**Hand-over after the customer visit**

The customer supplies site-security equipment from a catalogue to vehicle depots and charging yards. Its users have guards on shift but no technician. It wants a battery-driven, wheeled patrol robot with a camera mast that can be raised and lowered.

- **Volume:** about 100 a year.
- **Size:** at most 900 x 750 mm on the ground. With the mast down, it must be under 1.6 m high, for the service van. Mass at most 90 kg.
- **View:** wide, telephoto and thermal cameras must look over 1.3 m high chargers. For driving, they come down by at least 250 mm. They must look round through 300° while the robot stands.
- **Driving:** 5 km/h, 30° ramps and 100 mm kerbs. It must turn round in a 1.2 m aisle.
- **Payload:** the chassis must carry 200 kg on level ground, because the customer will also build other bodies on it.
- **Energy:** 48 V, and 5 hours at a mean of 250 W. A guard must be able to change the battery with the covers on.
- **Dock (already installed):** two spring contacts, 44 mm apart and 175 mm above the floor, on an arm that reaches in 100 mm from the rear.
- **Environment:** outdoors all year, IP55, -10 to +55 °C.
- **Safety:** an emergency stop button. A touch anywhere on the front must stop the robot. Where the mast comes down on the body, leave finger room to ISO 13854 (25 mm).
- **Lettering:** a flat area of 350 x 80 mm on each side for the operator's name.
- **Cost:** aim for a works cost of €16,000, with no more than €25,000 for all tooling.

We build special machines in short runs. Two fitters are free for this product, and there is no money for large moulds.

## Design

## Six small wheels and no steering

I budget 80 kg. A 30° ramp then pulls with 80 x 9.81 x sin 30° = 392 N. Bought 48 V hub motors with 140 mm tyres give 6 Nm each. Four of them would need 392 / 4 x 0.07 = 6.9 Nm each, which is too much; six need 4.6 Nm if all pull alike. On the ramp they don't: with the centre of mass 318 mm up, the rear pair carries at least 392 x 318 / 230 = 542 of 680 N. At a friction of 0.8 the others pull 110 N, which leaves (392 - 110) / 2 x 0.07 = 9.9 Nm for each rear wheel. Four larger wheels would take kerbs better, but need bigger drives and carry 687 N each under payload instead of 458 N.

Steered wheels would add drives and seals. Skidding needs neither. With friction of 0.8, four outer wheels 230 mm from the middle axle resist with 4 x 131 x 0.8 x 0.23 = 96 Nm. Over a half track of 295 mm that asks 3.8 Nm of each wheel. The robot turns within a circle of about 0.9 m.

## One suspension for 80 kg and 280 kg

Each wheel trails on a 150 mm leg, 32° from plumb. Less the 3 kg wheel, 101 N acts on a lever of 79.5 mm, and the damper has 57.5 mm. A spring of 11 N/mm, squeezed by 12.7 mm, balances that.

The payload adds 327 N a wheel. At the wheel the coil gives only 5.8 N/mm, so it would sink 57 mm, and there are 52. Polyurethane buffers on the damper rods therefore share the load. The front ones are longer and bear sooner, against dive in braking. A stop limits droop to 14 mm, so that the wheels don't swing far forward on ramps.

The pivot shaft is 20 mm steel with a 14 mm bore. At rest under payload it sees 458 N x 74 mm = 34 Nm. A skidding turn adds 0.8 x 458 N x 197 mm = 72 Nm; together that is 178 MPa. Its two 6004 bearings, 37 mm apart, then carry 3.3 kN at most, against a static rating of 5 kN.

## Weight low, water out

A frame of profiles with panels would have a joint to seal at every edge. I bend the tub from one 3 mm sheet and weld in its end walls. Its floor is 135 mm up, clear of the kerb. The 13 kg battery lies on it and slides out on runners through a rear door. The door also carries the charging contacts, and two props that keep the battery in place.

A flat deck closes the tub. Four sawn posts carry the plate for neck and lidar.

## A mast that rises almost straight

A fixed mast can't come down by 250 mm. A telescope would slide through wipers in rain and grit, with a coiling cable inside. Two links, 285 and 300 mm long, need only rotary seals. At equal leans from 10° to 65° the wrist moves 329 mm in height and only 11 mm fore and aft.

Both main joints have hollow strain wave reducers, so the cable runs inside. Estimated masses are 1.5 kg for the lower link, 3.5 kg for the upper and 3 kg for the head. For the neck base and elbow I place the last two together at the wrist.

| Axis | Worst need | Available |
|---|---|---|
| Wheel | 9.9 Nm at the rear on the ramp; 3.8 x 280 / 80 = 13 Nm turning with payload | 6 Nm, 18 peak, brake 12 |
| Neck base | 6.5 kg at 470 mm, plus link: 32 Nm; on the 30° ramp at 574 mm: 39 Nm | reducer 40 Nm; motor 0.75 x 100 x 0.7 (efficiency) = 52; brake 60 |
| Elbow | 6.5 kg at 300 mm: 19 Nm | reducer 24 Nm; motor 0.5 x 100 x 0.7 = 35; brake 60 |
| Head tilt | 3 kg at 200 mm: 5.9 Nm; 4.2 at 45° | 6 Nm, self-locking worm |
| Head pan | 3 kg, 60 mm off axis, head lying flat: 1.8 Nm | 2 Nm |

The lower link sees about 10 MPa at the base drive's 82 Nm peak.

## Cooling a closed body at 55 °C

The computer accepts air at 70 °C, so the air may warm by 15 K. Some 150 W of heat then needs about 33 m³/h. Two 80 mm fans draw from under the rear shell and blow through ducts onto the computer's fins. The air leaves downward through eight meshed slots. Whether the fans move enough through filters, ducts and mesh has to be measured.

## Covers within the tooling budget

Moulds for four body-sized covers would use up the €25,000. Vacuum forming needs one simple male tool for each. Smaller, intricate covers are printed and need no tool. Only the knee caps, at 600 a year, earn a small mould.

| Pieces | Material | Process and what it asks |
|---|---|---|
| Tub, deck, battery door | aluminium 5052-H32 | laser; tub and deck bent to 4 mm radius, door tapped; powder coat |
| Legs, pivot blocks, neck base, lower link, yoke | aluminium 6061-T6 | milled; bearing or reducer seats in one set-up |
| Neck deck, link plates | aluminium 6061-T6 | laser; threads in a jig |
| Pivot shafts, stop posts | steel 42CrMo4 | turned |
| Posts | aluminium 6063-T6 profile | sawn, tapped |
| Side covers, chest, rear shell | ABS, 2.5 mm | vacuum formed, 2.6° draft or more |
| Collar, joint caps, link covers, head, fan funnels, air hoods and nozzles | PA12 | laser-sintered |
| Knee caps | ASA | injection moulded, 3° draft, 1° on the bosses |
| Signs | acrylic | laser |

Drives, dampers, bearings, battery, computer, sensors, cameras and seals are bought.

## Leads that don't hang out

Each wheel's lead lies in a covered groove of its leg and enters the tub through the pivot shaft. Its larger plug is 13.5 mm across corners and passes the 14 mm bore. One bundle runs through both neck joints and the lower link's channel. Only at the wrist do two short braided leads cross the tilt axis in the open. A slip ring feeds the head.

## Building and servicing

1. Weld and coat the tub; bolt on the legs, built on the bench.
2. Slide in the battery; fit the deck, posts and shelf with the electronics.
3. Build the neck on its plate, mount it on the posts, add the head and plug in.
4. Fit chest, side covers, their signs and, last, the rear shell, which holds the stop button.
5. Test the stop circuit with the wheels raised and the mast moving.

For a battery change, four captive screws free the door, and its props come away with it. A wheel change needs covers off, because its plugs are inside. Whether two fitters can build 100 a year isn't shown; the first robots must be timed.

## Check against the brief

| Target | Verdict |
|---|---|
| 900 x 750 mm | met as drawn: 794 x 660, over safety edge, stop button and wheels. The changes to edge and axles must fit into the other 106 mm of length |
| Under 1.6 m, mast down | met: 1.37 m over the antennas |
| 90 kg | met by estimate: about 80 kg; to be weighed |
| View over 1.3 m | met: lowest camera 1.47 m |
| Down by 250 mm; 300° | met: 329 mm; 340° |
| 5 km/h | met: 6 km/h at 227 rpm |
| 1.2 m aisle | met as drawn: 0.9 m. The stop button is 414 mm behind the middle axle. If the new edge and axles use up the 900 mm, the front corners lie 486 mm ahead of it and sweep 2 x √(486² + 330²) = 1175 mm, so that is to be checked |
| 30° ramp | uphill only at peak torque: how long the motors bear 9.9 Nm has to be worked out and tested, or they must be stronger. Missed downhill. On rigid legs it tips at atan(230/318) = 36°, with the centre of mass estimated at 318 mm. The springs use up most of that, and downhill I expect no margin. The outer axles must move apart, how far has to be worked out; turning then takes more torque |
| 100 mm kerb | missed at a creep: I estimate 60 mm. A run-up is to be tried. Larger wheels need stronger drives: would the buyer accept 60 mm? |
| 200 kg payload | to be tested; the pivot bearings have margin, but the shafts' fatigue at the collar's sharp step has to be worked out, and turning on the spot takes 13 Nm a wheel, which the motors give only as peak torque |
| 5 h at 250 W | met in mild weather: 48 x 35 / 250 = 6.7 h. At -10 °C a loss of a quarter would leave 5.0 h, so that is to be tested. An aged battery would give less, so its size has to be worked out for the end of its life |
| Battery change, covers on | to be tested with guards: the covers stay on, and one 3 mm key turns the door's four captive screws. A stop screwed down behind the battery would add two more inside the door, so props on the door hold it instead |
| Dock | met without payload: contacts 44 mm apart, 175 mm up, 88 mm inside the rear face. With 200 kg the rear sinks by more than 13 mm, past the 12 mm radius of a round contact. The contacts therefore reach 12 + 45 = 57 mm up from there, and the wheels have only 52 mm of travel. Docking with payload is to be tested |
| IP55, -10 to +55 °C | to be tested. Lithium cells mustn't be charged below 0 °C, so the battery needs a heater |
| Emergency stop | met for the wheels: its button opens the drive relays and the brakes close. For the mast, to be tested: the power board feeds its drives from behind the same relays, so that their brakes close too |
| Touch on the front | missed outside one band: the edge is 28 mm high and covers the middle 454 mm. The outer 103 mm on each side, and all above and below the band, rely on distance sensors. The edge must span all 660 mm and stand further forward, because the front legs' upper ends swing 31 mm past the bumper's back. Pressure-sensitive panels as soft as the edge must go above and below, round the sensors; their clearance over kerbs and ramps has to be worked out |
| Finger room | to be measured: 27 mm under the neck, and 28 mm beside it at the screw heads. With the rim flush at 28 mm from the link itself, the 2.2 mm heads would leave 25.8 mm, which tolerances can use up, so the rim stands 2.2 mm further out. At unequal leans the head can come down on the lidar, so the controller must bar those poses |
| Lettering | met: the sign is 408 x 90 mm and has no holes. Screwed on, it would have two heads among the letters, so it lies over these 2.8 mm heads on reclosable tape 5.7 mm thick |
| €16,000; €25,000 tooling | not costed, so quotes are needed before release; skid steering, formed covers, printed parts and sawn posts serve it |

The safety edge gives 25 mm after it switches. From 0.3 m/s I expect 9 mm of braking and 12 mm for a 40 ms delay, so the controller first slows the robot to that speed when the distance sensors see something ahead. With payload it takes at least 24 mm, so the creep must then drop to 0.2 m/s. Down a 30° ramp the front pair's brakes hold 2 x 12 / 0.07 = 343 N and the other wheels about 78 N, against a pull of 392 N. That leaves 0.36 m/s², so even from 0.2 m/s braking alone takes some 55 mm. Stronger brakes and the axles further apart are needed there, and the creep speed has to be worked out for them.

Three more weak spots remain. In the crook of the elbow the links close to less than 25 mm. A soft guard must keep fingers out; its drag on the drive has to be tested. The tilt and pan drives have almost no margin with the head lying flat, nor has the neck base with the mast stretched out downhill on a ramp. Links and head must be weighed, then stronger drives chosen or those poses barred. The posts stand on 3 mm sheet, so the raised cameras' sway must be tested.

The model that follows doesn't yet have the new front, the axles further apart, the stronger wheel brakes, the battery's heater or the elbow's guard. These hold up its release, and so do the tests of the mast's stop and of the barred poses, the measuring of the finger room, the quotes and the buyer's answer on kerbs.

design.py (build123d, millimetres) builds the pieces and their assembly, and ends with product, the parts list, where each made piece names the folder of its shop programs. Its other words: bodies: what moves as one, the first standing still; joins: how the copies of a body hold; joints: a tree, each at 0 in the pose drawn; stops: copies that meet at the end of a range; loops: pins that close a linkage; couples: gears, screws, belts and cables; rolls: how it runs on the floor; springs: their two ends; order: each copy with the way it comes from, and how far; show: about six seconds of the product at work; along: threaded on before the wire is fixed; bends: pressed aside as the other moves; carries: the load of its use; yearly: how many are made in a year; spec: the ratings, loads, sizes and flows of such a product; drives: what moves each axis; tools: tool points with their payload; harnesses: wires and cables with their ends, holds and runs, cut to length. Part 1 of 6:

FILE: design.py
"""Six-wheel security patrol robot with a folding camera neck. The front is -x, the robot's left is -y."""

import math
from contextlib import contextmanager
from functools import cache
from types import SimpleNamespace

from build123d import *


X, Y, Z = Vector(1, 0, 0), Vector(0, 1, 0), Vector(0, 0, 1)
UP = (Align.CENTER, Align.CENTER, Align.MIN)
SIDES = {"left": -1, "right": 1}
CLEARANCE = {3: 3.4, 4: 4.5, 5: 5.5, 6: 6.6, 8: 9}  # ISO 273, medium
PITCH = {3: 0.5, 4: 0.7, 5: 0.8, 6: 1, 8: 1.25, 12: 1.75}  # ISO 261, coarse
CLINCH = {3: (4.2, 6.3, 1.5), 4: (5.4, 7.9, 2), 5: (6.4, 8.7, 2)}  # self-clinching nuts: hole, body, height
INSERT_L = {3: 4, 4: 6}  # heat-set inserts, in holes of d + 1
PANEL_HOLE = 22.3  # IEC 60947-5-1 buttons and lamps


def sin(degrees):
    return math.sin(math.radians(degrees))


def cos(degrees):
    return math.cos(math.radians(degrees))


def tan(degrees):
    return math.tan(math.radians(degrees))


def bolt_circle(d, count, start=0):
    return [(d / 2 * cos(start + 360 * k / count), d / 2 * sin(start + 360 * k / count)) for k in range(count)]


def both(points):
    """Each point and its mirror image across y = 0."""
    return [(p[0], side * p[1], *p[2:]) for p in points for side in (-1, 1)]


def shifted(points, by):
    return [(x + by[0], y + by[1]) for x, y in points]


def corners(x, y):
    return both([(-x, y), (x, y)])


# Wheels
WHEEL_D, WHEEL_W, RIM_D, TREAD_GROOVES = 140, 60, 108, 24
AXLE_PITCH, TRACK, WIDTH = 230, 590, 660
AXLES = {"front": -AXLE_PITCH, "middle": 0, "rear": AXLE_PITCH}
AXLE_D, AXLE_FLATS, AXLE_L, AXLE_SHOULDER = 16, 14, 40, 26  # M16 x 1.5
WASHER_T = 3.04

# Legs: u runs from the pivot to the axle
LEG_L, LEG_T, LEG_ANGLE, LEG_BUMP = 150, 20, 32, 60  # angles from plumb
LEG_HUB_R, LEG_TIP_R, HORN_L, HORN_R, HORN_BLEND = 27, 21, 55, 12, 10
GROOVE_W, GROOVE_DEPTH, GROOVE_BEND = 9, 9, 25  # for the motor's leads
GROOVE_PATH = [(0, 0), (30, 0), (55, 14), (85, 14), (110, 0), (LEG_L, 0)]
GRIP_U, GRIP_L, GRIP_BORE = 18, 10, 4.5
LEG_EYE_U, TORQUE_SCREW = 70, (126, -12)
LEG_SCREWS, LEG_COUNTERBORE = bolt_circle(35, 4, 45), (9.5, 7)
LEG_COVER_T, LEG_COVER_SCREWS = 1.52, [(-45, 0), (26, 19), (26, -19), (73, -17)]
PIVOT_AHEAD, PIVOT_Z = LEG_L * sin(LEG_ANGLE), WHEEL_D / 2 + LEG_L * cos(LEG_ANGLE)

# Pivot blocks: z runs outward from the tub's wall
BLOCK_ANGLE, BLOCK_L, BLOCK_PAD, BLOCK_H, BLOCK_R = 42, 137, 12, 53.5, 27
TOWER_R, TOWER_H = 11, 33
STOP_BOLT = (37, 32)  # leaves 14 mm of droop; with more, the wheels would swing too far forward on the rated slope
BLOCK_BOLTS = both([STOP_BOLT, (100, 12)])
PIVOT_BEARING = (20, 27, 42, 12)  # 6004: bore, inner ring, outside, width
PIVOT_SEAT, PIVOT_JOURNAL = PIVOT_BEARING[2] - 0.03, PIVOT_BEARING[0] - 0.01  # P7 and g6
SEAT_DEPTH, SLEEVE_BORE, SLEEVE_L = 49, 37, 24.7
SHAFT_BORE, SHAFT_COLLAR, SHAFT_FLANGE, SHAFT_FLANGE_T, SHAFT_SPIGOT, SHAFT_END = 14, 26, 46, 8, 5, -12
SHAFT_MOUTH, SEAL_D, SEAL_W, SHAFT_NUT_H = 1.2, 34, 4, 9.6  # lip seal on the collar, and lock nut GUK 20 x 1
LEG_Z = BLOCK_H + 1.5 + SHAFT_FLANGE_T
DOUBLER_T, DOUBLER_FOOT = 9.53, (19, 66, 16)  # its foot bears next to the floor
DOUBLER_SCREWS, PILOT_HOLE = both([(66, 22)]), (9, 6)  # they keep the doubler on the wall, and the block hangs on their heads
STOP_D, STOP_POST_D, STOP_SEAT_D, STOP_L, STOP_TOP = 20, 20, 12, 16, 77  # the post's shoulder stays inboard of the leg
LEG_DROOP = math.degrees(math.asin((HORN_R + STOP_D / 2) / math.hypot(*STOP_BOLT)) + math.atan2(STOP_BOLT[1], STOP_BOLT[0])) + BLOCK_ANGLE - 90

# Dampers
EYE_D, EYE_W, EYE_PIN, UPPER_PIN_L, LOWER_PIN_L = 20, 19.6, 10, 30, 50  # ISO 7379 shoulder screws
EYE_ROOM = 20
PIN_SEAT = TOWER_H + EYE_ROOM - UPPER_PIN_L
DAMPER_D, DAMPER_BODY_L, ROD_D, ROD_L, SPRING_SEAT = 22, 90, 8, 110, 20
SPIGOT_D, SPIGOT_L, ROD_FOOT = 27.5, 4, 8  # a spigot on each seat centres the coil, and the lower eye screws onto the rod
SPRING_D, SPRING_FREE, SPRING_WIRE, SPRING_TURNS = 36, 137, 4, 7  # 11 N/mm: the robot's own weight sets the ride height


def damper_length(leg_angle):
    return math.hypot(BLOCK_L * cos(BLOCK_ANGLE) - LEG_EYE_U * sin(leg_angle), BLOCK_L * sin(BLOCK_ANGLE) + LEG_EYE_U * cos(leg_angle))


SPRING_FITTED = damper_length(LEG_ANGLE) - 2 * SPRING_SEAT
BUFFERS = {"Front buffer": 52, "Bump buffer": 45}  # lengths: they bear after 3 and 13 mm at the wheel, and take the dive of braking and the payload

# Knee caps: y runs outward from the tub's wall, z up, with 0 at its flange
KNEE_W, KNEE_WALL, KNEE_DRAFT, KNEE_R = 48, 3, 3, 5
KNEE_FLAT, KNEE_OUT, KNEE_DROP, KNEE_H = 50, 122, 42, 98
KNEE_SCREWS, KNEE_CHEEK = [(-12, 22), (12, 22)], 28
KNEE_X = [x - PIVOT_AHEAD + BLOCK_L * cos(BLOCK_ANGLE) for x in AXLES.values()]

# Tub
SHEET_T, BEND_R = 3.04, 4
TUB_HALF, TUB_FLANGE, TUB_FLOOR, TUB_TOP = 178, 30, 135, 315
TUB_FRONT, TUB_REAR, NOSE_Z, NOSE_TOP_X = -338, 280, 245, -300
PIVOT_HOLE = 36
BUMPER_HALF, BUMPER_Z, BUMPER_H, BUMPER_T, BUMPER_BOLTS = 232, 203, 54, 6.35, both([(-17, 40), (-17, 130)])
EDGE_H, EDGE_T, EDGE_UP = 28, 36, 11
EDGE_WALL, EDGE_FOOT = 2, 5  # hollow: it switches after 4 mm, and gives 25 more before the legs can touch
EDGE_LEAD_Y, EDGE_HOLE = 90, 10
BATTERY_SIZE, BATTERY_X = (330, 200, 110), 45  # it brings the centre of mass over the middle axle
STRAP_T, STRAP_W, STRAP_FOOT, STRAP_X, PAD_T = 1.9, 30, 120, (BATTERY_X - 110, BATTERY_X + 110), 3
RUNNER_SIZE, RUNNER_Y, RUNNER_SPAN = (15, 8), 70, (-150, 276)  # the battery slides out on these, through the door in the rear wall
RUNNER_TOP = TUB_FLOOR + SHEET_T + RUNNER_SIZE[1]
HATCH, HATCH_R, HATCH_Z = (206, 114), 2, 202.5
DOOR_SIZE, DOOR_T, DOOR_SCREWS, DOOR_SEAL_W = (248, 132), 4.76, corners(115, 42), 6
DOOR_SCREW_L, DOOR_SCREW_WAIST = 12, (3.9, 8.5)  # the waist hangs in the door's thread, and lets the tip leave its nut
HANDLE_SIZE, HANDLE_Z, PAD_L = (28, 110, 10), 45, 60  # on the battery's end
FLOOR_DRAINS = [(-180, -105), (225, 105)]
END_STOP_W, END_STOP_LEG, END_STOP_SCREWS = 164, 28, both([(19, RUNNER_Y)])
FOAM_W, FOAM_SQUEEZE, WALL_GAP, RIM_GAP, WALL_FLANGE = 8, 1 / 3, 2, 1, 22
PROP_D, PROP_L, PROPS = 12, TUB_REAR + WALL_GAP - BATTERY_X - BATTERY_SIZE[0] / 2 - 0.5, [(-75, -42), (75, -42)]  # on the door, behind the battery
CONTACT_Z, CONTACT_Y, CONTACT_D, CONTACT_HEAD, CONTACT_L = 175, 22, 24, 6, 28
CONTACT_RISE, CONTACT_SINK = 45, 2  # the heads reach up, for a tub that sinks under payload, and sit in pockets that keep them upright
CONTACT_BLOCK, CONTACT_SCREW_Y = (40, 116, 14), 48
SERVICE_SWITCH_AT, FUSE_AT = (-149, 162), (-149, 202)  # (y, z) on the rear wall, worked from outside

# Side covers and white shell: each face is a point on it and its outward direction
COVER_T, COVER_R, COVER_HALF, SPINE_HALF, COVER_DRAFT = 2.5, 15, 222, 81, 4
COVER_FRONT, COVER_REAR, COVER_TOP, WAIST_Z, SHOULDER_Z, BACK_Z, BACK_SLOPE = -254, 205, 718, 520, 622, 545, 27
BROW_Z, CHEST_LEAN, BROW_LEAN, WAIST_LEAN, SHOULDER_LEAN, COVER_CORNER = 598, 12, 43, 17, 35, -218
DECK_TOP = TUB_TOP + SHEET_T
COVER_FOOT, COVER_END = DECK_TOP + 0.5, COVER_REAR - 0.5
COVER_FACES = {
    "side": ((0, COVER_HALF, WAIST_Z), (0, 1, 0)),
    "waist": ((0, COVER_HALF, WAIST_Z), (0, 1, tan(WAIST_LEAN))),
    "shoulder": ((0, COVER_HALF - (SHOULDER_Z - WAIST_Z) * tan(WAIST_LEAN), SHOULDER_Z), (0, 1, tan(SHOULDER_LEAN))),
    "corner": ((COVER_CORNER, COVER_HALF, WAIST_Z), (-1, 1, 0)),
    "front": ((COVER_FRONT, SPINE_HALF, WAIST_Z), (-1, tan(COVER_DRAFT), 0)),
    "chest": ((COVER_FRONT, SPINE_HALF, WAIST_Z), (-1, tan(COVER_DRAFT), tan(CHEST_LEAN))),
    "brow": ((COVER_FRONT + (BROW_Z - WAIST_Z) * tan(CHEST_LEAN), SPINE_HALF, BROW_Z), (-1, 1.5 * tan(COVER_DRAFT), tan(BROW_LEAN))),
    "top": ((0, SPINE_HALF, COVER_TOP), (0, tan(COVER_DRAFT), 1)),
    "back": ((COVER_REAR, SPINE_HALF, BACK_Z), (1, tan(COVER_DRAFT - 1), tan(BACK_SLOPE))),
}
SHELL_R, SHELL_HALF, SHELL_REAR, SHELL_FOOT, SHELL_TOP, SHELL_DRAFT = 30, 219, 395, 215, 676, 3
SHELL_WAIST, SHELL_LEAN, PANEL_Z, PANEL_LEAN, ROOF_SLOPE, SHELL_NOTCH = 530, 25, 490, 9, 9, 285
SHELL_FACES = {
    "side": ((COVER_REAR, SHELL_HALF, SHELL_WAIST), (tan(SHELL_DRAFT), 1, 0)),
    "shoulder": ((COVER_REAR, SHELL_HALF, SHELL_WAIST), (tan(SHELL_DRAFT + 1), 1, tan(SHELL_LEAN))),
    "rear": ((SHELL_REAR, 0, PANEL_Z), (1, 0, 0)),
    "panel": ((SHELL_REAR, 0, PANEL_Z), (1, 0, tan(PANEL_LEAN))),
    "roof": ((COVER_REAR, 0, SHELL_TOP), (tan(ROOF_SLOPE), 0, 1)),
}
SKIRT_NOTCH = (260, 275, 15)  # width, top and corner of the way for the battery and its door
BACK_NOTCH, BACK_NOTCH_AT, BACK_NOTCH_DEPTH = (84, 72), (100, 552), 30  # lets the air nozzle through each cover's back, under the white shell
PAINT_T = 0.1
SEAM_SEAL, SEAM_SQUEEZE, SEAM_GAP, SHELL_LIP = 6, 1.6, 0.3, 14
SEAM_FLANGE_W, SEAM_FLANGE_T, SEAM_LEG = 12, 4, 16  # inside each cover's rear rim, for the shell's seal to press on
SIGN_L, SIGN_H, SIGN_T, SIGN_X, SIGN_Z = 408, 90, 3, -5, 468
SIGN_TAPE, SIGN_TAPE_Y = (380, 25, 5.7), 30  # it carries the side signs over the heads of the covers' screws
FRONT_SIGN_W, FRONT_SIGN_Y = 72, 146
STRIP_SIZE, STRIP_AT, STRIP_SLANT = (330, 13, 4), (-16, 598), 3
STROBE_SIZE, STROBE_AT = (64, 34, 4), (212, 607)
LAMP_D, LAMP_AT = 42, (156, 566)
SONAR_D, SONAR_HOLE, SONAR_DEPTH, SONAR_Z = 24, 19, 20, 396
SONAR_SIDE_X, SONAR_CORNER_Y = (-70, 171), 172
SONAR_FRONT_Y, SONAR_REAR_Y = 110, (50, 150)
BUTTON_Z, BUTTON_Y = 575, 70
AERIAL_AT, AERIAL_L, SMA_HOLE = (150, 620), 115, 6.5
POD_W, POD_H, POD_T, POD_ARCH, POD_WALL, POD_AT = 144, 152, 12, 20, 2, (289, 402)
POD_SLOT, POD_SLOT_V = (100, 3), (-62, -54)
POD_OVAL, POD_OVAL_V, POD_OVAL_T = (84, 100), 10, 1.2
SPEAKER_D, SPEAKER_SCREWS, SOUND_HOLES = 66, corners(28, 28), [(0, 0), *bolt_circle(36, 6)]

# Chest, collar and lidar
PRINT_WALL = 2.5
CHEST_FRONT, CHEST_REAR, CHEST_TOP, CHEST_DRAFT = -268, -151, 694, 3
CHEST_R, TURRET_R, TURRET_FACETS = 10, 76, [(22.5, 8), (45, 10), (67.5, 8)]  # each facet: its angle from ahead, and its lean
CHEST_ROOF = ((CHEST_REAR, 0, CHEST_TOP - 0.4), (-tan(CHEST_DRAFT), 0, 1))
TURRET_SCREWS, TURRET_FOOT = both([(-14, 59)]), 16  # from the roof's rear edge; they hold it on its seal, either side of the slot
CHEST_RIM = [(-232, 300), (-232, WAIST_Z), (-214, 588), (-142, 669)]  # x, z, behind the side covers
NOSE_TIP, NOSE_HALF, NOSE_FLOOR, NOSE_ROOF = -324, 58, 428, 476
NOSE_PORT = (12, (NOSE_FLOOR + NOSE_ROOF) / 2)
NOSE_SCREWS = shifted(corners(52, 17), (0, NOSE_PORT[1]))
DEPTH_CAMERA, DEPTH_SCREW_Y, DEPTH_LENSES = (25, 90, 25), 35, (-32, -17, 8, 32)
NOSE_PANE, LENS_HOLE, NOSE_WEEPS = (84, 20), 13, both([(19, 40)])
SCANNER_X, SCANNER_D, SCANNER_H, SCANNER_SCREWS, SCANNER_SOCKET = -294, 38, 42, both([(8, 24)]), (9, 0)
SCANNER_HOLE, SCANNER_KERB, SCANNER_SEAL = 11, (15, 3), (37.5, 32)  # a kerb inside and a gasket outside keep the lidar's plug dry
CHEST_FOOT_SCREWS, CHEST_SCREW_Y, CHEST_TAB_HALF = both([(-246, 24)]), 38, 50
MICROPHONE_Z = 536
MICROPHONE_HOLES = [(y, MICROPHONE_Z) for y in (-20, 20)]
COLLAR_TOP, WELL_FRONT, WELL_REAR, WELL_HALF = 721, -86, 44, 78.5
COLLAR_SCREWS = both([(-98, 60), (56, 60)])
RAMP_FOOT, RAMP_SLOPE, WELL_LIP = 698, 25, 4  # the ramp stays 27 mm under the lowered neck (ISO 13854, fingers: 25)
BAY_SPAN, BAY_Y, BAY_R, BAY_TAPER = (-80, 93), 106.2, 6, 9  # the well's right rim stays 28 mm beside the screw heads on the lower link, for the same reason
COLLAR_LAP, LAP_SPAN, LAP_GAP = 6, (-117, 104), 0.5  # the collar's lips lie over the covers' roof rims
ROOF_SCREW_X, ROOF_SCREW_Z, LUG_T, LUG_ROOT = (-87, 65), 698, 5, (677, 703)  # they hold those rims against their seals
SHELL_LUG_AT, SHELL_LUG_X, SHELL_LUG_H, SHELL_LIFT = (66, 684), 101, 15, 7  # two more lugs, behind the neck deck, hold the white shell's roof against its seal
BACK_RIM_W, BACK_RIM_T = 10, 4  # inside the collar's back, where that seal presses
RAIN_AT, RAIN_D = (30, -55), 36  # on the ramp
LIDAR_X, LIDAR_D, LIDAR_H, LIDAR_Z, LIDAR_BAND = -210, 103, 72, 703, (16, 60)
PEDESTAL_D, PEDESTAL_STEM, PEDESTAL_BORE, PEDESTAL_RIM = 110, 88, 48, 8
LIDAR_SCREWS = bolt_circle(72, 4, 45)

# Deck, posts, shelf and neck deck
FLANGE_H, FLANGE_SCREW = 34, 22
DECK_SCREWS = both([(x, 198) for x in (-285, -95, 140)])
COVER_SCREW_X = (-190, -15, 160)
COVER_BLOCK, COVER_BLOCK_H, COVER_BLOCK_Y = 12, 25, 160  # holds each side cover's front wall, so that its rim stays on the chest
POST_SIDE, POST_X, POST_Y, POST_THREAD = 20, (-120, 85), 120, 18  # 20 x 20 profile with slot 6
POSTS = both([(x, POST_Y) for x in POST_X])
SHELF_T, SHELF_R, SHELF_TOP, SHELF_FRONT, SHELF_HALF = 2.28, 3, 482, -195, 110
STAY_Z, STAY_FLATS, ROD_THREAD = SHELF_TOP - FLANGE_SCREW, 13, 16
STAY_L = COVER_HALF - COVER_T - SHELF_HALF - POST_SIDE
SHELL_SCREWS = [(side * y, z) for y, z in ((160, TUB_TOP + FLANGE_SCREW), (70, STAY_Z)) for side in (-1, 1)]  # into the deck near the shell's corners, and into the shelf
NECK_DECK_Z, NECK_DECK_T = 668, 6.35
NECK_DECK_TOP = NECK_DECK_Z + NECK_DECK_T
KERB_W, KERB_H, DECK_KERB_X, TRUNK_HOLE = 4, 5, -231, 19
DRAINS, DRAIN_OUTLETS = [(-72, -64), (30, 65)], [(-112, -196), (55, 196)]  # in opposite corners of the neck's well
DRAIN_M, DRAIN_BORE, HOSE_D, NIPPLE_L = 12, 7.5, 12, 20
VENT_SLOT, VENTS = (54, 14), both([(x, 196) for x in (-153, -44, 100, 185)])  # the fans' air leaves downward here
GROMMET_HOLE, GROMMET_BORE, TIE_MOUNT, TIE_MOUNT_H = 32, 26, 13, 4.5
DRIVER_X, WHEEL_LEAD_Y = (-178, -70, 38), 148
DECK_GROMMETS = [*both([(x, WHEEL_LEAD_Y) for x in DRIVER_X]), (200, -140), (200, 140)]
SHELF_GROMMETS = [(-222, 0), (112, -70), (112, 45), (250, 0)]
FAN_SIDE, FAN_T, FAN_HOLES, FANS = 80, 25, corners(35.75, 35.75), both([(326, 145)])  # 80 mm fan, holes 71.5
DUCT_SIZE, DUCT_WALL, DUCT_L, DUCT_AHEAD = (40, 60), 1.5, 170, 8  # one tube stands on each fan, and a second leads on to the computer
FUNNEL_H, HOOD_H, DUCT_SOCKET, DUCT_PLAY = 32, 42, 10, 0.25
DUCT_TOP = DECK_TOP + FAN_T + FUNNEL_H + DUCT_L
MOUTH_X, MOUTH_Y, MOUTH_SIZE, NOZZLE_SCREW = 79, 44, (26, 80), (88, 95)  # each nozzle ends 4 mm behind its half of the computer's fins
PROBES, PROBE_D, PROBE_L = both([(330, 82)]), 16, 42  # the air sensors reach through the deck into the outside air beside the fans' intakes
BOARD_T, STANDOFF_L = 1.6, 10
POWER_BOARD = SimpleNamespace(at=(175, 0), size=(140, 200), holes=[*corners(65, 95), (-65, 0), (65, 0), (0, 0)])
CONTROLLER = SimpleNamespace(at=(178, 0), size=(90, 130), holes=corners(40, 60))
BOARD_LINK = "+24V_AUX GND V_DRIVE V_MID V_DOCK V_EDGE V_STOP1 V_STOP2 ENABLE1 ENABLE2 CHARGE RESET HOLD BUTTON".split()  # the pins between the two boards

# Neck joints: z runs along the axis from the reducer's output face, which looks to the right
BASE_X, BASE_FOOT, OUTPUT_Y = -30, 49, 52.5
BASE_Z = NECK_DECK_TOP + BASE_FOOT
LOWER_L, LOWER_LEAN, UPPER_L, UPPER_LEAN = 285, 32, 300, 39
BASE = SimpleNamespace(  # hollow strain wave unit 20 and frameless motor 70 x 10
    flange=95, flange_t=8, flange_holes=bolt_circle(84, 12), body=74, seat=-19, body_end=-44.5, input_end=-50.5, bore=21, shaft=26,
    output=62, output_holes=bolt_circle(46, 8, 22.5), output_m=4, input=34, input_holes=bolt_circle(27.5, 6),
    motor=70, motor_front=-50.5, winding=5, air_gap=51, rotor_bore=40, hub_l=16)
ELBOW = SimpleNamespace(  # hollow strain wave unit 17 and frameless motor 60 x 10
    flange=84, flange_t=7, flange_holes=bolt_circle(74, 12), body=64, seat=-20, body_end=-48.5, input_end=-55.5, bore=19, shaft=24,
    output=54, output_holes=bolt_circle(40, 12, 15), output_m=3, input=32, input_holes=bolt_circle(25.5, 6),
    motor=60, motor_front=-54.5, winding=4.5, air_gap=43, rotor_bore=33, hub_l=12)
RATIO, STACK_L = 100, 10
JOINT_WALL, JOINT_REAR, JOINT_HOLE = -87.5, -92, 16
BRAKE_D, BRAKE_L, BRAKE_SCREWS = 54, 14, bolt_circle(48, 3, 60)
HUB_BORE, HUB_NOSE, HUB_FLATS, HUB_FLAT_L, HUB_END, HUB_PILOT = 15.5, 19.5, 18, 9, -82, 3
TUBE_D, TUBE_BORE, TUBE_HEAD, TUBE_END = 14, 11.5, 27, -103.5
TUBE_FLAT, TUBE_FLAT_L = 6.75, 4.5  # under the set screw of the encoder's hub
BUSH_L, BUSH_FLANGE, BUSH_FLANGE_T = 4, 22, 1  # ISO 3547 flanged bush 14 x 16: it centres the tube next to the encoder
ENCODER_D, ENCODER_L, ENCODER_SCREWS = 41, 6, bolt_circle(34, 2, 90)
ENCODER_PILOT, ENCODER_PILOT_L, RING_BORE, RING_FACE = 28, 1, 17, JOINT_REAR - 0.6
RING_HUB_D, RING_HUB_END, RING_SCREW_Z, RING_SCREW_L = 23, -105, -101.5, 5
LEAD_HOLE, LEAD_Z = 12, -73
CAP_D, CAP_END, CAP_WALL, CAP_R, CAP_TAIL = 84, -124, 2, 8, 84
CAP_SCREWS, CAP_SCREW_Z = bolt_circle(74, 3, 60), -101
REAR_SCREWS = bolt_circle(70, 6, 30)
BASE_SCREWS = [(x, z) for x in (-35, 35) for z in (-36, -76)]

# Links
BEAM_W, BEAM_T, BEAM_FLOOR, BEAM_PILOT, CHANNEL_W = 54, 22, 5, 0.8, 18
BEAM_RIM, CHANNEL_SEAL_W = 7, 3  # the rim round each reducer's output carries the cover's seal and end screws
CHANNEL_SCREWS = [(u + way * (joint.output + BEAM_RIM) / 2 * cos(a), (joint.output + BEAM_RIM) / 2 * sin(a))
                  for u, way, joint in ((0, 1, BASE), (LOWER_L, -1, ELBOW)) for a in (-75, 75, 180)]
WEEP_D, WEEP_ANGLE = 3, 140  # from the link's axis: the low side of its foot at every lean
BUNG_BORE, BUNG_L, BUNG_Z = 4.2, 10, -7  # shuts each cable tube round the trunk
LINK_T, LINK_GAP, UPPER_W, WRIST_R, SPACER_D = 3.42, 79, 58, 38, 12
UPPER_OFFSET = 7  # of its bar, toward the back
LOWER_SPACERS = both([(u, 18) for u in (66, 142.5, 219)])
UPPER_SPACERS = shifted(both([(u, 15) for u in (185, 232)]), (0, UPPER_OFFSET))
LINK_WINDOWS, LINK_WINDOW_D = (92, 117, 168, 193), 12
LINK_PORT_U, LINK_PORT_D = 64, 22  # under the elbow cap
ELBOW_DRIVE_AT = (132, UPPER_OFFSET)
LINK_COVER_END, LINK_COVER_R, LINK_GRIP_Y = 270, 14, 15
WRIST_GRIP_U, WRIST_GRIP_BORE, WRIST_GRIP_LIP = 267, 2.7, 2  # it squeezes bundles of 2.9 and 3.3, and its lips lie on both faces of the wall
LINK_WEEP = (41, -40)  # (u, z): lower than the elbow's lead hole at every lean
LINK_COVER_SCREWS = {side: [(u, UPPER_OFFSET + side * (UPPER_W / 2 - 7)) for u in (90, 198)] for side in (-1, 1)}  # front and back
BREATHER_D, BREATHER_L, BREATHER_HOLE, LINK_BREATHER, HEAD_BREATHER = 14, 14, 8, (115, -40), (-68, -14)  # (u, z) on the link, (x, z) under the head

# Wrist
TILT_BOX_D, TILT_BOX_T, TILT_CAN_D, TILT_CAN_OFFSET, TILT_CAN_SPAN = 70, 30, 38, 48, (-95, 15)
TILT_SHAFT, TILT_FLAT, TILT_SCREWS, TILT_LUG = 12, 5, bolt_circle(56, 3), (-46, UPPER_OFFSET)
TILT_SOCKETS = shifted(both([(0, 7)]), TILT_LUG)  # bus in and out, inside the link's covers
TILT_BEARING = (12, 14.9, 21, 5)  # 6801-2RS
TILT_SEAT = TILT_BEARING[2] - 0.02  # N7
TILT_PIN_FLANGE, TILT_PIN_COLLAR, TILT_PIN_SCREWS = 34, 14, bolt_circle(25, 3)
YOKE_HALF, YOKE_CHEEK, YOKE_R, YOKE_H, YOKE_TOP_T, YOKE_HOLE = 36, 12, 18, 62, 8, 28
CLAMP_AT, CLAMP_SEAT, CLAMP_STEP, CLAMP_SLIT, CLAMP_THREAD = (11.5, YOKE_CHEEK / 2 - YOKE_HALF), -7, 6.5, 3.175, 18  # on the servo's shaft
PAN_AHEAD, PAN_D, PAN_CASE_H, PAN_H, PAN_FLANGE, PAN_BORE = 15, 52, 56, 74, 44, 14
PAN_SCREWS, HEAD_SCREWS, PAN_LEAD = bolt_circle(40, 4, 45), bolt_circle(32, 4, 45), (0, -10.2)
SLIP_RING_FOOT, O_RING, O_RING_SEAT = 30, 3, (48.8, 4)

# Head: the origin is the middle of the pan servo's flange
HEAD_ROWS = [(-110, 64, -8, 124), (-80, 69, -12, 131), (-45, 73, -14, 140), (-10, 75, -14, 148), (25, 75, -14, 154), (55, 74, -6, 157),
             (82, 72, 16, 157), (102, 68, 37, 153), (114, 60, 53, 144), (121, 46, 68, 130)]  # x, half width, bottom, top
HEAD_FULLNESS, HEAD_FACE, HEAD_SEAM, LID_GAP = 3.6, -90, 104, 1
EAR_Y, BEACON_AT, BEACON_D, ANTENNA_AT, ANTENNA_L, ANTENNA_LEAN = 75, (84, 58), 40, (102, 88), 174, 7
LID_SCREWS, CARRIER_SCREWS = both([(-62, 58), (45, 64)]), both([(-8, 36), (30, 25)])
CARRIER_T, CARRIER_X, CARRIER_H, CARRIER_HALF, CARRIER_REAR = 2.28, -46, 92, 47, 44
CAMERAS = {"Wide camera": (-28, 72), "Telephoto camera": (28, 72), "Thermal camera": (0, 33)}  # y, z
CAMERA_SIDE, CAMERA_L, LENS_D, LENS_L, CAMERA_SCREWS = 34, 28, 22, 36, [(-13, -13), (13, 13)]
CAMERA_SOCKET, WIDE_LENS_L, DOME_H, DOME_T = (-9, 9), 48, 10, 1.5  # the wide lens stands proud of the face
WINDOW_D, WINDOW_T, FACE_T = 34, 2, 4

# Bought electronics: size, screw holes, and sockets as (plug, mouth, way out, row of pins)
EAR_T, SWITCH_DEPTH, LAMP_DEPTH, BEACON_DEPTH, SPEAKER_DEPTH, TERMINAL_STACK = 2, 36, 16, 9, 26, 6
FINNED = {"Wheel driver": 14, "Converter": -6}  # x of the first groove
FIN_H, FIN_GAP, FIN_PITCH = 22, 6, 8  # on the computer, along the flow from the nozzles
SOCKETS = {"XT30": (10.6, 5.6, 6), "XT90": (21.4, 10.4, 10), "MR30 3": (12.1, 5.9, 6), "PicoBlade 7": (10.5, 3.6, 2.8),
           "RJ45": (14, 13.4, 2.5), "USB-A": (13, 5.6, 12), "USB-C": (9, 3.4, 7), "SMA": (6.5, 6.5, 4), "U.FL": (3.2, 3.2, 1),
           "JST GH 2": (4.2, 4.6, 3), "JST GH 4": (6.6, 4.6, 3), "JST GH 6": (9.1, 4.6, 3), "JST PH 2": (6.2, 4.9, 4.5), "JST PH 4": (10.2, 4.9, 4.5), "JST XH 4": (12.7, 6.1, 5),
           "Micro-Fit 2x1": (4.4, 7.3, 6), "Micro-Fit 2x2": (7.3, 7.3, 6), "Micro-Fit 2x3": (10.3, 7.3, 6), "Micro-Fit 2x4": (13.3, 7.3, 6)}


def boxed(size, feet, m, **ports):
    return SimpleNamespace(size=size, feet=feet, m=m, ports=ports)


UNITS = {
    "Battery": boxed(BATTERY_SIZE, [], 0, out=("XT90", (165, 0, 80), X, Y), bus=("JST GH 4", (165, 45, 95), X, Y)),
    "Wheel driver": boxed((96, 150, 32), corners(34, 81), 4, left=("MR30 3", (0, -75, 8), -Y, X), right=("MR30 3", (0, 75, 8), Y, X),
                          left_hall=("PicoBlade 7", (15, -75, 8), -Y, X), right_hall=("PicoBlade 7", (15, 75, 8), Y, X),
                          power=("XT30", (0, -40, 32), Z, Y), can=("JST GH 4", (0, 45, 32), Z, Y)),
    "Converter": boxed((74, 74, 32), [(0, -43), (0, 43)], 4, power=("Micro-Fit 2x4", (-20, 0, 32), Z, Y)),
    "Computer": boxed((200, 170, 95), corners(70, 91), 4, depth=("USB-A", (-100, 0, 55), -X, Y), scan=("JST GH 4", (-100, -25, 55), -X, Y),
                      microphone=("JST GH 4", (-100, 25, 55), -X, Y), power=("XT30", (100, -70, 45), X, Y), can=("JST GH 4", (100, -25, 55), X, Y),
                      audio=("JST XH 4", (100, 0, 66), X, Y), lan=("RJ45", (100, 64, 48), X, Y)),
    "Router": boxed((70, 130, 30), [(0, -71), (0, 71)], 4, power=("Micro-Fit 2x1", (-20, 0, 30), Z, Y), computer=("RJ45", (0, 52, 30), Z, Y),
                    lidar=("RJ45", (0, 28, 30), Z, Y), head=("JST GH 4", (0, -45, 30), Z, Y), aerial=("SMA", (-35, 52, 18), -X, Y)),
    "Inertial unit": boxed((36, 30, 16), [(-23, 0), (23, 0)], 3, bus=("JST GH 4", (0, 0, 16), Z, X)),
    "Climate sensor": boxed((36, 30, 20), [(-23, 0), (23, 0)], 3, bus=("JST GH 4", (0, 0, 20), Z, X)),
    "Gas sensor": boxed((36, 30, 26), [(-23, 0), (23, 0)], 3, bus=("JST GH 4", (0, 0, 26), Z, X)),
    "Satellite receiver": boxed((44, 44, 14), [(0, -27), (0, 27)], 3, bus=("JST GH 4", (22, 0, 8), X, Y)),
    "Servo drive": boxed((60, 40, 20), [(-35, 0), (35, 0)], 3, motor=("Micro-Fit 2x4", (-20, -6, 20), Z, Y), encoder=("JST GH 6", (-20, 12, 20), Z, Y),
                         brake=("JST PH 2", (-4, -10, 20), Z, Y), bus=("Micro-Fit 2x2", (18, 0, 20), Z, Y)),
    "Camera hub": boxed((50, 60, 16), [(0, -35), (0, 35)], 3, trunk=("Micro-Fit 2x3", (-14, 0, 0), -Z, Y), wide=("JST GH 6", (18, 22, 0), -Z, Y),
                        telephoto=("JST GH 6", (18, -22, 0), -Z, Y), thermal=("JST GH 6", (18, 9, 0), -Z, Y),
                        left_antenna=("U.FL", (18, 15, 16), Z, X), right_antenna=("U.FL", (18, -15, 16), Z, X),
                        left_beacon=("JST GH 2", (0, 15, 16), Z, X), right_beacon=("JST GH 2", (0, -15, 16), Z, X)),
}
DECK_UNITS = [*[("Wheel driver", (x, 0)) for x in DRIVER_X], ("Converter", (322, 0)), *zip(("Climate sensor", "Gas sensor"), PROBES)]
SHELF_UNITS = [("Computer", (-25, 0)), ("Router", (312, 0)), ("Inertial unit", (-160, -65)), ("Inertial unit", (-160, 65))]
RECEIVER_AT, BASE_DRIVE_AT, HUB_Z = (72, -12), (48, 32), 58

# Places that two pieces share
BUMPER_PLANE = Plane((TUB_FRONT, 0, BUMPER_Z), x_dir=Z, z_dir=-X)
KNEE_HOLES = both([(x + u, TUB_HALF + v) for x in KNEE_X for u, v in KNEE_SCREWS])
STRAP_SCREWS = both([(x, STRAP_FOOT) for x in STRAP_X])
END_STOP = Plane((BATTERY_X - BATTERY_SIZE[0] / 2 - 0.5, 0, RUNNER_TOP), -X, Z)
RUNNER_HOLES = [(END_STOP.from_local_coords(END_STOP_SCREWS[0]).X, 0)]
FAN_SCREWS = FAN_HOLES[::3]
RAMP = Plane((WELL_REAR, 0, RAMP_FOOT), (cos(RAMP_SLOPE), 0, sin(RAMP_SLOPE)), (-sin(RAMP_SLOPE), 0, cos(RAMP_SLOPE)))
RIGHT_PLATE_Z, LEFT_PLATE_Z = ELBOW.seat + ELBOW.flange_t, JOINT_REAR - LINK_T
BEAM_WEEP = Plane((0, 0, BEAM_FLOOR + 2), Z, (cos(WEEP_ANGLE), sin(WEEP_ANGLE), 0))
POST_L = NECK_DECK_Z - DECK_TOP
BASE_FOOT_SCREWS = [(BASE_X + x, OUTPUT_Y + z) for x, z in BASE_SCREWS]
TRUNK_HOLE_Y = OUTPUT_Y + CAP_END + 12
NECK_DECK_M3 = shifted(UNITS["Satellite receiver"].feet, RECEIVER_AT) + shifted(UNITS["Servo drive"].feet, BASE_DRIVE_AT)
RIGHT_PLATE_M3 = shifted(TILT_PIN_SCREWS, (UPPER_L, 0)) + shifted(UNITS["Servo drive"].feet, ELBOW_DRIVE_AT)
NOSE = Plane((SCANNER_X, 0, NOSE_FLOOR), X, Z)  # its underside
NOSE_FACE = Plane((NOSE_TIP, 0, NOSE_FLOOR + PRINT_WALL + DEPTH_CAMERA[2] / 2), Y, X)
DEPTH_AT = (NOSE_TIP + FACE_T + 0.5 + DEPTH_CAMERA[0] / 2 - SCANNER_X, 0)
DEPTH_SCREWS = shifted(both([(0, DEPTH_SCREW_Y)]), DEPTH_AT)
CHEST_SCREWS = [(side * CHEST_SCREW_Y, z + FLANGE_SCREW) for z in (DECK_TOP, SHELF_TOP) for side in (-1, 1)]


# ---- Features that several pieces share ----

def frame(origin, z, x=None):
    """A plane at origin that looks along z; its x is as near to the given one as it can be."""
    z = Vector(z).normalized()
    x = Vector(x) if x is not None else (X if abs(z.X) < 0.7 else Y)
    return Plane(Vector(origin), x_dir=x - z * x.dot(z), z_dir=z)


def disc(d, z0, z1, at=((0, 0),), mode=Mode.ADD, plane=Plane.XY):
    with BuildSketch(plane.offset(min(z0, z1))) as outline:
        with Locations(*at):
            Circle(d / 2)
    extrude(outline.sketch, amount=abs(z1 - z0), dir=plane.z_dir, mode=mode)


def bore(d, z0, z1, at=((0, 0),), plane=Plane.XY):
    disc(d, z0, z1, at, Mode.SUBTRACT, plane)


def bosses(d, tip, root, at):
    """Moulded bosses of diameter d at the tip, with 1 degree of draft."""
    with Locations(*[(*p, tip) for p in at]):
        Cone(d / 2, d / 2 + (root - tip) * tan(1), root - tip, align=UP)


def slab(length, width, z0, z1, radius=0, at=((0, 0),), mode=Mode.ADD, plane=Plane.XY):
    with BuildSketch(plane.offset(min(z0, z1))) as outline:
        with Locations(*at):
            RectangleRounded(length, width, radius) if radius else Rectangle(length, width)
    extrude(outline.sketch, amount=abs(z1 - z0), dir=plane.z_dir, mode=mode)


def polygon(points, plane=Plane.XY):
    with BuildSketch(plane) as outline:
        with BuildLine():
            Polyline(*points, close=True)
        make_face()
    return outline.sketch


def turned(profile, mode=Mode.ADD):
    """Revolves a profile of (diameter, z) about z."""
    revolve(polygon([(d / 2, z) for d, z in profile], Plane.XZ), Axis.Z, mode=mode)


def belt(circles):
    """The outline that a belt takes round circles (x, y, radius), listed anticlockwise."""
    spans = []
    for (x0, y0, r0), (x1, y1, r1) in zip(circles, circles[1:] + circles[:1]):
        out = math.degrees(math.atan2(y1 - y0, x1 - x0) - math.acos((r0 - r1) / math.hypot(x1 - x0, y1 - y0)))
        spans.append((Vector(x0 + r0 * cos(out), y0 + r0 * sin(out)), Vector(x1 + r1 * cos(out), y1 + r1 * sin(out))))
    with BuildSketch() as outline:
        with BuildLine():
            for (a, b), (c, _) in zip(spans, spans[1:] + spans[:1]):
                Line(a, b)
                TangentArc(b, c, tangent=b - a)
        make_face()
    return outline.sketch


def bent(plane, middle_line, t, radius, start, end):
    """Sheet of thickness t, bent along a middle line drawn on the plane, from start to end along its normal."""
    with BuildSketch(plane.offset(start)) as section:
        with BuildLine():
            FilletPolyline(*middle_line, radius=radius + t / 2)
        trace(line_width=t)
    extrude(section.sketch, amount=end - start, dir=plane.z_dir)


def dog_bone(length, width, r0, r1, blend, aside=0):
    with BuildSketch() as outline:
        with Locations((0, aside)):
            Rectangle(length, width, align=(Align.MIN, Align.CENTER))
        Circle(r0)
        with Locations((length, 0)):
            Circle(r1)
        fillet([v for v in outline.vertices() if abs(abs(v.Y - aside) - width / 2) < 0.01], blend)
    return outline.sketch


def ring(outer, inner, length):
    with BuildPart() as sleeve:
        disc(outer, 0, length)
        bore(inner, 0, length)
    return sleeve.part


def spot(face, side=1, x=None, y=None, z=None):
    """The plane on a cover's face at the point with these two coordinates; side -1 mirrors it to the left."""
    point, normal = Vector(face[0]), Vector(face[1])
    if x is None:
        x = point.X - (normal.Y * (y - point.Y) + normal.Z * (z - point.Z)) / normal.X
    else:
        y = point.Y - (normal.X * (x - point.X) + normal.Z * (z - point.Z)) / normal.Y
    normal = Vector(normal.X, side * normal.Y, normal.Z)
    return frame((x, side * y, z), normal, Z.cross(normal))


# ---- Legs ----

def leg_outline():
    with BuildSketch() as outline:
        add(belt([(0, 0, LEG_HUB_R), (LEG_L, 0, LEG_TIP_R)]))
        add(belt([(-HORN_L, 0, HORN_R), (0, 0, HORN_R)]))
        fillet([v for v in outline.vertices() if -LEG_HUB_R < v.X < -HORN_R], HORN_BLEND)
    return outline.sketch


def leg_groove():
    with BuildSketch(Plane.XY.offset(LEG_T)) as groove:
        with BuildLine():
            FilletPolyline(*GROOVE_PATH, radius=GROOVE_BEND)
        trace(line_width=GROOVE_W)
    return groove.sketch


def make_leg():
    with BuildPart() as leg:
        extrude(leg_outline(), LEG_T)
        extrude(leg_groove(), GROOVE_DEPTH, dir=-Z, mode=Mode.SUBTRACT)
        bore(PIVOT_BEARING[0], 0, LEG_T)
        bore(AXLE_D + 0.1, 0, LEG_T, [(LEG_L, 0)])
        with Locations(*[(u, v, LEG_T) for u, v in LEG_SCREWS]):
            CounterBoreHole(CLEARANCE[5] / 2, LEG_COUNTERBORE[0] / 2, LEG_COUNTERBORE[1])
        bore(EYE_PIN, 0, LEG_T, [(LEG_EYE_U, 0)])
        bore(5, 0, LEG_T, [TORQUE_SCREW])
        bore(3, LEG_T - 10, LEG_T, LEG_COVER_SCREWS)
    return leg.part


def make_leg_cover():
    with BuildPart() as cover:
        with BuildSketch() as outline:
            add(leg_outline())
            with Locations((LEG_L - AXLE_SHOULDER / 2 - 0.5, 0)):
                Rectangle(LEG_L, LEG_L, align=(Align.MIN, Align.CENTER), mode=Mode.SUBTRACT)
            fillet(outline.vertices().group_by(Axis.X)[-1], 3)
        extrude(amount=LEG_COVER_T)
        bore(CLEARANCE[3], 0, LEG_COVER_T, LEG_COVER_SCREWS)
        bore(17, 0, LEG_COVER_T, [(LEG_EYE_U, 0)])
    return cover.part


def make_torque_washer():
    tab = (TORQUE_SCREW[0] - LEG_L, TORQUE_SCREW[1])
    with BuildPart() as washer:
        extrude(belt([(*tab, 8), (0, 0, 16)]), WASHER_T)
        with BuildSketch():
            Circle(AXLE_D / 2 + 0.15)
            Rectangle(2 * AXLE_D, AXLE_FLATS + 0.2, mode=Mode.INTERSECT)
        extrude(amount=WASHER_T, mode=Mode.SUBTRACT)
        bore(CLEARANCE[5], 0, WASHER_T, [tab])
    return washer.part


def make_pivot_block():
    u, v = STOP_BOLT
    seat = PIVOT_SEAT
    with BuildPart() as block:
        extrude(belt([(0, 0, BLOCK_R), (u, -v, 11), (BLOCK_L, 0, TOWER_R + 3), (u, v, 11)]), BLOCK_PAD)
        disc(2 * BLOCK_R, 0, BLOCK_H)
        disc(2 * TOWER_R, 0, TOWER_H, [(BLOCK_L, 0)])
        turned([(0, 0), (SEAL_D, 0), (SEAL_D, BLOCK_H - 0.5), (SEAL_D + 1, BLOCK_H), (0, BLOCK_H)], Mode.SUBTRACT)
        turned([(0, 0), (seat + 1, 0), (seat, 0.5), (seat, SEAT_DEPTH), (0, SEAT_DEPTH)], Mode.SUBTRACT)  # the tub's wall keeps the bearings in
        bore(CLEARANCE[8], 0, BLOCK_PAD, BLOCK_BOLTS)
        bore(PILOT_HOLE[0], 0, PILOT_HOLE[1], DOUBLER_SCREWS)
        bore(8, 0, PIN_SEAT, [(BLOCK_L, 0)])
        bore(EYE_PIN, PIN_SEAT, TOWER_H, [(BLOCK_L, 0)])
    return block.part


def make_doubler():
    a, _, c, d = BLOCK_BOLTS
    with BuildPart() as doubler:
        extrude(belt([*[(*p, 12) for p in (a, c, d)], DOUBLER_FOOT]), DOUBLER_T)
        bore(PIVOT_HOLE + 10, 0, DOUBLER_T)  # clears the shaft's nut
        extrude(belt([(56, -4, 12), (78, 0, 10)]), DOUBLER_T, mode=Mode.SUBTRACT)
        bore(8, 0, DOUBLER_T, BLOCK_BOLTS)
        bore(5, 0, DOUBLER_T, DOUBLER_SCREWS)
    return doubler.part


def make_pivot_shaft():
    d, flange_z, top = PIVOT_JOURNAL, LEG_Z - SHAFT_FLANGE_T, LEG_Z + SHAFT_SPIGOT
    spigot = d - 0.02
    with BuildPart() as shaft:  # M20 x 1 at the inner end, for the lock nut
        turned([(SHAFT_BORE, SHAFT_END), (d - 1.6, SHAFT_END), (d, SHAFT_END + 0.8), (d, SEAT_DEPTH), (SHAFT_COLLAR - 1, SEAT_DEPTH), (SHAFT_COLLAR, SEAT_DEPTH + 1),
                (SHAFT_COLLAR, flange_z), (SHAFT_FLANGE, flange_z), (SHAFT_FLANGE, LEG_Z), (spigot, LEG_Z), (spigot, top - 0.5), (spigot - 1, top),
                (SHAFT_BORE + 2 * SHAFT_MOUTH, top), (SHAFT_BORE, top - SHAFT_MOUTH)])
        bore(5, flange_z, LEG_Z, LEG_SCREWS)
    return shaft.part


def make_bearing_spacer():
    return ring(SHAFT_COLLAR, PIVOT_BEARING[0] + 0.5, SLEEVE_L)


def make_bearing_sleeve():
    return ring(PIVOT_BEARING[2] - 0.1, SLEEVE_BORE, SLEEVE_L)


def make_damper_spacer():
    return ring(16, EYE_PIN + 0.2, LEG_Z - TOWER_H - EYE_ROOM)


def make_stop_post():
    top = STOP_TOP - BLOCK_PAD
    with BuildPart() as post:
        turned([(8.5, 0), (STOP_POST_D, 0), (STOP_POST_D, top - STOP_L), (STOP_SEAT_D, top - STOP_L), (STOP_SEAT_D, top - 0.3), (STOP_SEAT_D - 0.6, top), (8.5, top)])
    return post.part


def make_suspension_spring():
    return ring(SPRING_D, SPRING_D - 2 * SPRING_WIRE, SPRING_FITTED)


@cache
def knee_body(inset):
    """The knee cap as a solid, less a skin of this thickness."""
    slope = (KNEE_DROP, KNEE_OUT - KNEE_FLAT)
    faces = [((0, 0, 0), Z), ((0, KNEE_FLAT, 0), (0, *slope)), ((0, KNEE_OUT, -KNEE_DROP), (0, 1, tan(KNEE_DRAFT))), ((0, 7, 0), (0, -1, tan(KNEE_DRAFT))),
             *[((side * KNEE_W / 2, 0, 0), (side, 0, tan(KNEE_DRAFT))) for side in (-1, 1)]]
    with BuildPart() as body:
        add(rounded_body(faces, KNEE_R, inset))
        split(bisect_by=Plane.XY.offset(-KNEE_H))
    return body.part


def make_knee_cap():
    with BuildPart() as cap:
        add(knee_body(0))
        add(knee_body(KNEE_WALL), mode=Mode.SUBTRACT)
        with BuildSketch(Plane.YZ) as way:  # the damper's
            Polygon((0, -6), (0, -KNEE_H - 1), (84, -KNEE_H - 1), (66, -KNEE_CHEEK), (16, -KNEE_CHEEK), (13, -6), align=None)
            fillet(way.vertices().sort_by(Axis.X)[-2], 12)
        extrude(amount=KNEE_W, both=True, mode=Mode.SUBTRACT)
        bosses(10, -9, -1, KNEE_SCREWS)
        fillet(cap.edges(Select.NEW), 0.8)
        bore(5, -7.5, 0, KNEE_SCREWS)
    return cap.part


# ---- Tub ----

def outlets(z):
    """The ways out for air and for the drain hoses, through the deck and the tub's flange."""
    slab(*VENT_SLOT, z, z + SHEET_T, 3, VENTS, Mode.SUBTRACT)
    bore(HOSE_D + 2, z, z + SHEET_T, DRAIN_OUTLETS)

def make_tub():
    wall, floor, top = TUB_HALF - SHEET_T / 2, TUB_FLOOR + SHEET_T / 2, TUB_TOP - SHEET_T / 2
    rim, bend_z = TUB_HALF + TUB_FLANGE, TUB_TOP - 16
    with BuildPart() as tub:
        bent(Plane.YZ, [(-rim, top), (-wall, top), (-wall, floor), (wall, floor), (wall, top), (rim, top)], SHEET_T, BEND_R, TUB_FRONT, TUB_REAR)
        nose_x = TUB_FRONT + (NOSE_TOP_X - TUB_FRONT) * (bend_z - NOSE_Z) / (TUB_TOP - NOSE_Z)
        nose = [(TUB_FRONT, NOSE_Z), (nose_x, bend_z), (NOSE_TOP_X, bend_z + 8), (NOSE_TOP_X, TUB_TOP), (TUB_FRONT, TUB_TOP)]
        extrude(polygon(nose, Plane.XZ), rim, both=True, mode=Mode.SUBTRACT)
        for x in AXLES.values():
            block = frame((x - PIVOT_AHEAD, 0, PIVOT_Z), Y, (cos(BLOCK_ANGLE), 0, sin(BLOCK_ANGLE)))
            bore(PIVOT_HOLE, -TUB_HALF, TUB_HALF, plane=block)
            bore(CLEARANCE[8], -TUB_HALF, TUB_HALF, BLOCK_BOLTS, block)
            bore(CLEARANCE[5], -TUB_HALF, TUB_HALF, DOUBLER_SCREWS, block)
        bore(CLINCH[5][0], TUB_TOP - SHEET_T, TUB_TOP, DECK_SCREWS)
        bore(5, TUB_TOP - SHEET_T, TUB_TOP, KNEE_HOLES)
        outlets(TUB_TOP - SHEET_T)
        bore(EDGE_HOLE, TUB_FLOOR, TUB_FLOOR + SHEET_T, FLOOR_DRAINS)
        bore(CLINCH[5][0], TUB_FLOOR, TUB_FLOOR + SHEET_T, STRAP_SCREWS)
    return tub.part


def end_wall_outline():
    """The inside of the tub, seen along x."""
    with BuildSketch(Plane.YZ) as outline:
        with Locations((0, TUB_FLOOR + SHEET_T)):
            Rectangle(2 * (TUB_HALF - SHEET_T) - 0.2, TUB_TOP - TUB_FLOOR - SHEET_T - WALL_GAP, align=(Align.CENTER, Align.MIN))
        fillet(outline.vertices().group_by(Axis.Y)[0], BEND_R + 0.5)
    return outline.sketch


def make_front_wall():
    x, lean = TUB_FRONT + SHEET_T / 2, (NOSE_TOP_X - TUB_FRONT) / (TUB_TOP - NOSE_Z)
    top = TUB_TOP - WALL_GAP - SHEET_T / 2
    with BuildPart() as wall:  # its level flange takes the deck's seal
        bent(Plane.XZ, [(x, TUB_FLOOR), (x, NOSE_Z), (x + lean * (top - NOSE_Z), top), (NOSE_TOP_X + WALL_FLANGE, top)], SHEET_T, BEND_R, -TUB_HALF, TUB_HALF)
        extrude(end_wall_outline(), 2 * TUB_FRONT, mode=Mode.INTERSECT)
        bore(CLEARANCE[6], -SHEET_T, 0, BUMPER_BOLTS, BUMPER_PLANE)
        bore(EDGE_HOLE, -SHEET_T, 0, [(EDGE_UP, EDGE_LEAD_Y)], BUMPER_PLANE)
    return wall.part


def make_rear_wall():
    with BuildPart() as wall:
        extrude(end_wall_outline(), -SHEET_T)
        slab(*HATCH, -SHEET_T, 0, HATCH_R, [(0, HATCH_Z)], Mode.SUBTRACT, Plane.YZ)
        bore(CLINCH[5][0], -SHEET_T, 0, shifted(DOOR_SCREWS, (0, HATCH_Z)), Plane.YZ)
        bore(PANEL_HOLE, -SHEET_T, 0, [SERVICE_SWITCH_AT, FUSE_AT], Plane.YZ)
    return wall.part


def make_bumper():
    with BuildPart() as bumper:
        slab(BUMPER_H, 2 * BUMPER_HALF, 0, BUMPER_T, 10)
        bore(CLEARANCE[6], 0, BUMPER_T, BUMPER_BOLTS)
        bore(EDGE_HOLE, 0, BUMPER_T, [(EDGE_UP, EDGE_LEAD_Y)])
    return bumper.part


def make_battery_door():
    contacts = CONTACT_Z - HATCH_Z
    with BuildPart() as door:
        slab(*DOOR_SIZE, 0, DOOR_T, 8)
        bore(5, 0, DOOR_T, DOOR_SCREWS)
        bore(6, 0, DOOR_T, PROPS)
        slab(2 * CONTACT_Y + 28, 28, 0, DOOR_T, 6, [(0, contacts)], Mode.SUBTRACT)
        bore(CLINCH[5][0], 0, DOOR_T, [(side * CONTACT_SCREW_Y, contacts) for side in (-1, 1)])
    return door.part


def make_battery_prop():
    with BuildPart() as prop:
        disc(PROP_D, 0, PROP_L)
        chamfer(prop.edges().filter_by(GeomType.CIRCLE), 0.5)
        bore(5, 0, ROD_THREAD)
    return prop.part


def make_battery_runner():
    (front, rear), (width, height) = RUNNER_SPAN, RUNNER_SIZE
    with BuildPart() as runner:
        slab(rear - front, width, 0, height, 0, [((front + rear) / 2, 0)])
        bore(5, 0, height, RUNNER_HOLES)
    return runner.part


def make_battery_stop():
    middle = SHEET_T / 2
    with BuildPart() as stop:
        bent(Plane.XZ, [(middle, END_STOP_LEG), (middle, middle), (END_STOP_LEG, middle)], SHEET_T, BEND_R, -END_STOP_W / 2, END_STOP_W / 2)
        bore(6.5, 0, SHEET_T, END_STOP_SCREWS)
    return stop.part


def make_battery_strap():
    side, top, foot = BATTERY_SIZE[1] / 2 + 2 + STRAP_T / 2, RUNNER_SIZE[1] + BATTERY_SIZE[2] + PAD_T + STRAP_T / 2, STRAP_T / 2
    with BuildPart() as strap:
        bent(Plane.YZ, [(-STRAP_FOOT - 10, foot), (-side, foot), (-side, top), (side, top), (side, foot), (STRAP_FOOT + 10, foot)], STRAP_T, 2, -STRAP_W / 2, STRAP_W / 2)
        bore(6.5, 0, STRAP_T, both([(0, STRAP_FOOT)]))
    return strap.part


def make_contact_block():
    height, width, t = CONTACT_BLOCK
    with BuildPart() as block:
        slab(height + CONTACT_RISE, width, 0, t, 6, [(CONTACT_RISE / 2, 0)])
        slab(CONTACT_D + CONTACT_RISE + 0.2, CONTACT_D + 0.2, t - CONTACT_SINK, t, 8, both([(CONTACT_RISE / 2, CONTACT_Y)]), Mode.SUBTRACT)
        bore(6.2, 0, t, both([(0, CONTACT_Y)]))
        bore(6.2, 0, t, both([(0, CONTACT_SCREW_Y)]))
    return block.part


def make_charging_contact():
    with BuildPart() as contact:
        slab(CONTACT_D + CONTACT_RISE, CONTACT_D, -CONTACT_SINK, CONTACT_HEAD, 8, [(CONTACT_RISE / 2, 0)])
        chamfer(contact.faces().sort_by(Axis.Z)[-1].edges(), 2)
        turned([(0, -CONTACT_L), (4.6, -CONTACT_L), (6, 0.7 - CONTACT_L), (6, 0), (0, 0)])
    return contact.part


# ---- Deck and upper frame ----

def cover_block_seats():
    """On the deck, each looking at a side cover's front wall."""
    screws = [cover_spots(side).foot.offset(-COVER_T - COVER_BLOCK / 2) for side in SIDES.values()]
    return [frame((at.origin.X, at.origin.Y, DECK_TOP), Z, at.z_dir) for at in screws]


def make_cover_block():
    with BuildPart() as block:
        slab(COVER_BLOCK, COVER_BLOCK, 0, COVER_BLOCK_H)
        bore(4, 0, COVER_BLOCK)
        bore(4, -COVER_BLOCK, COVER_BLOCK, [(0, FLANGE_SCREW - SHEET_T)], Plane.YZ)
    return block.part
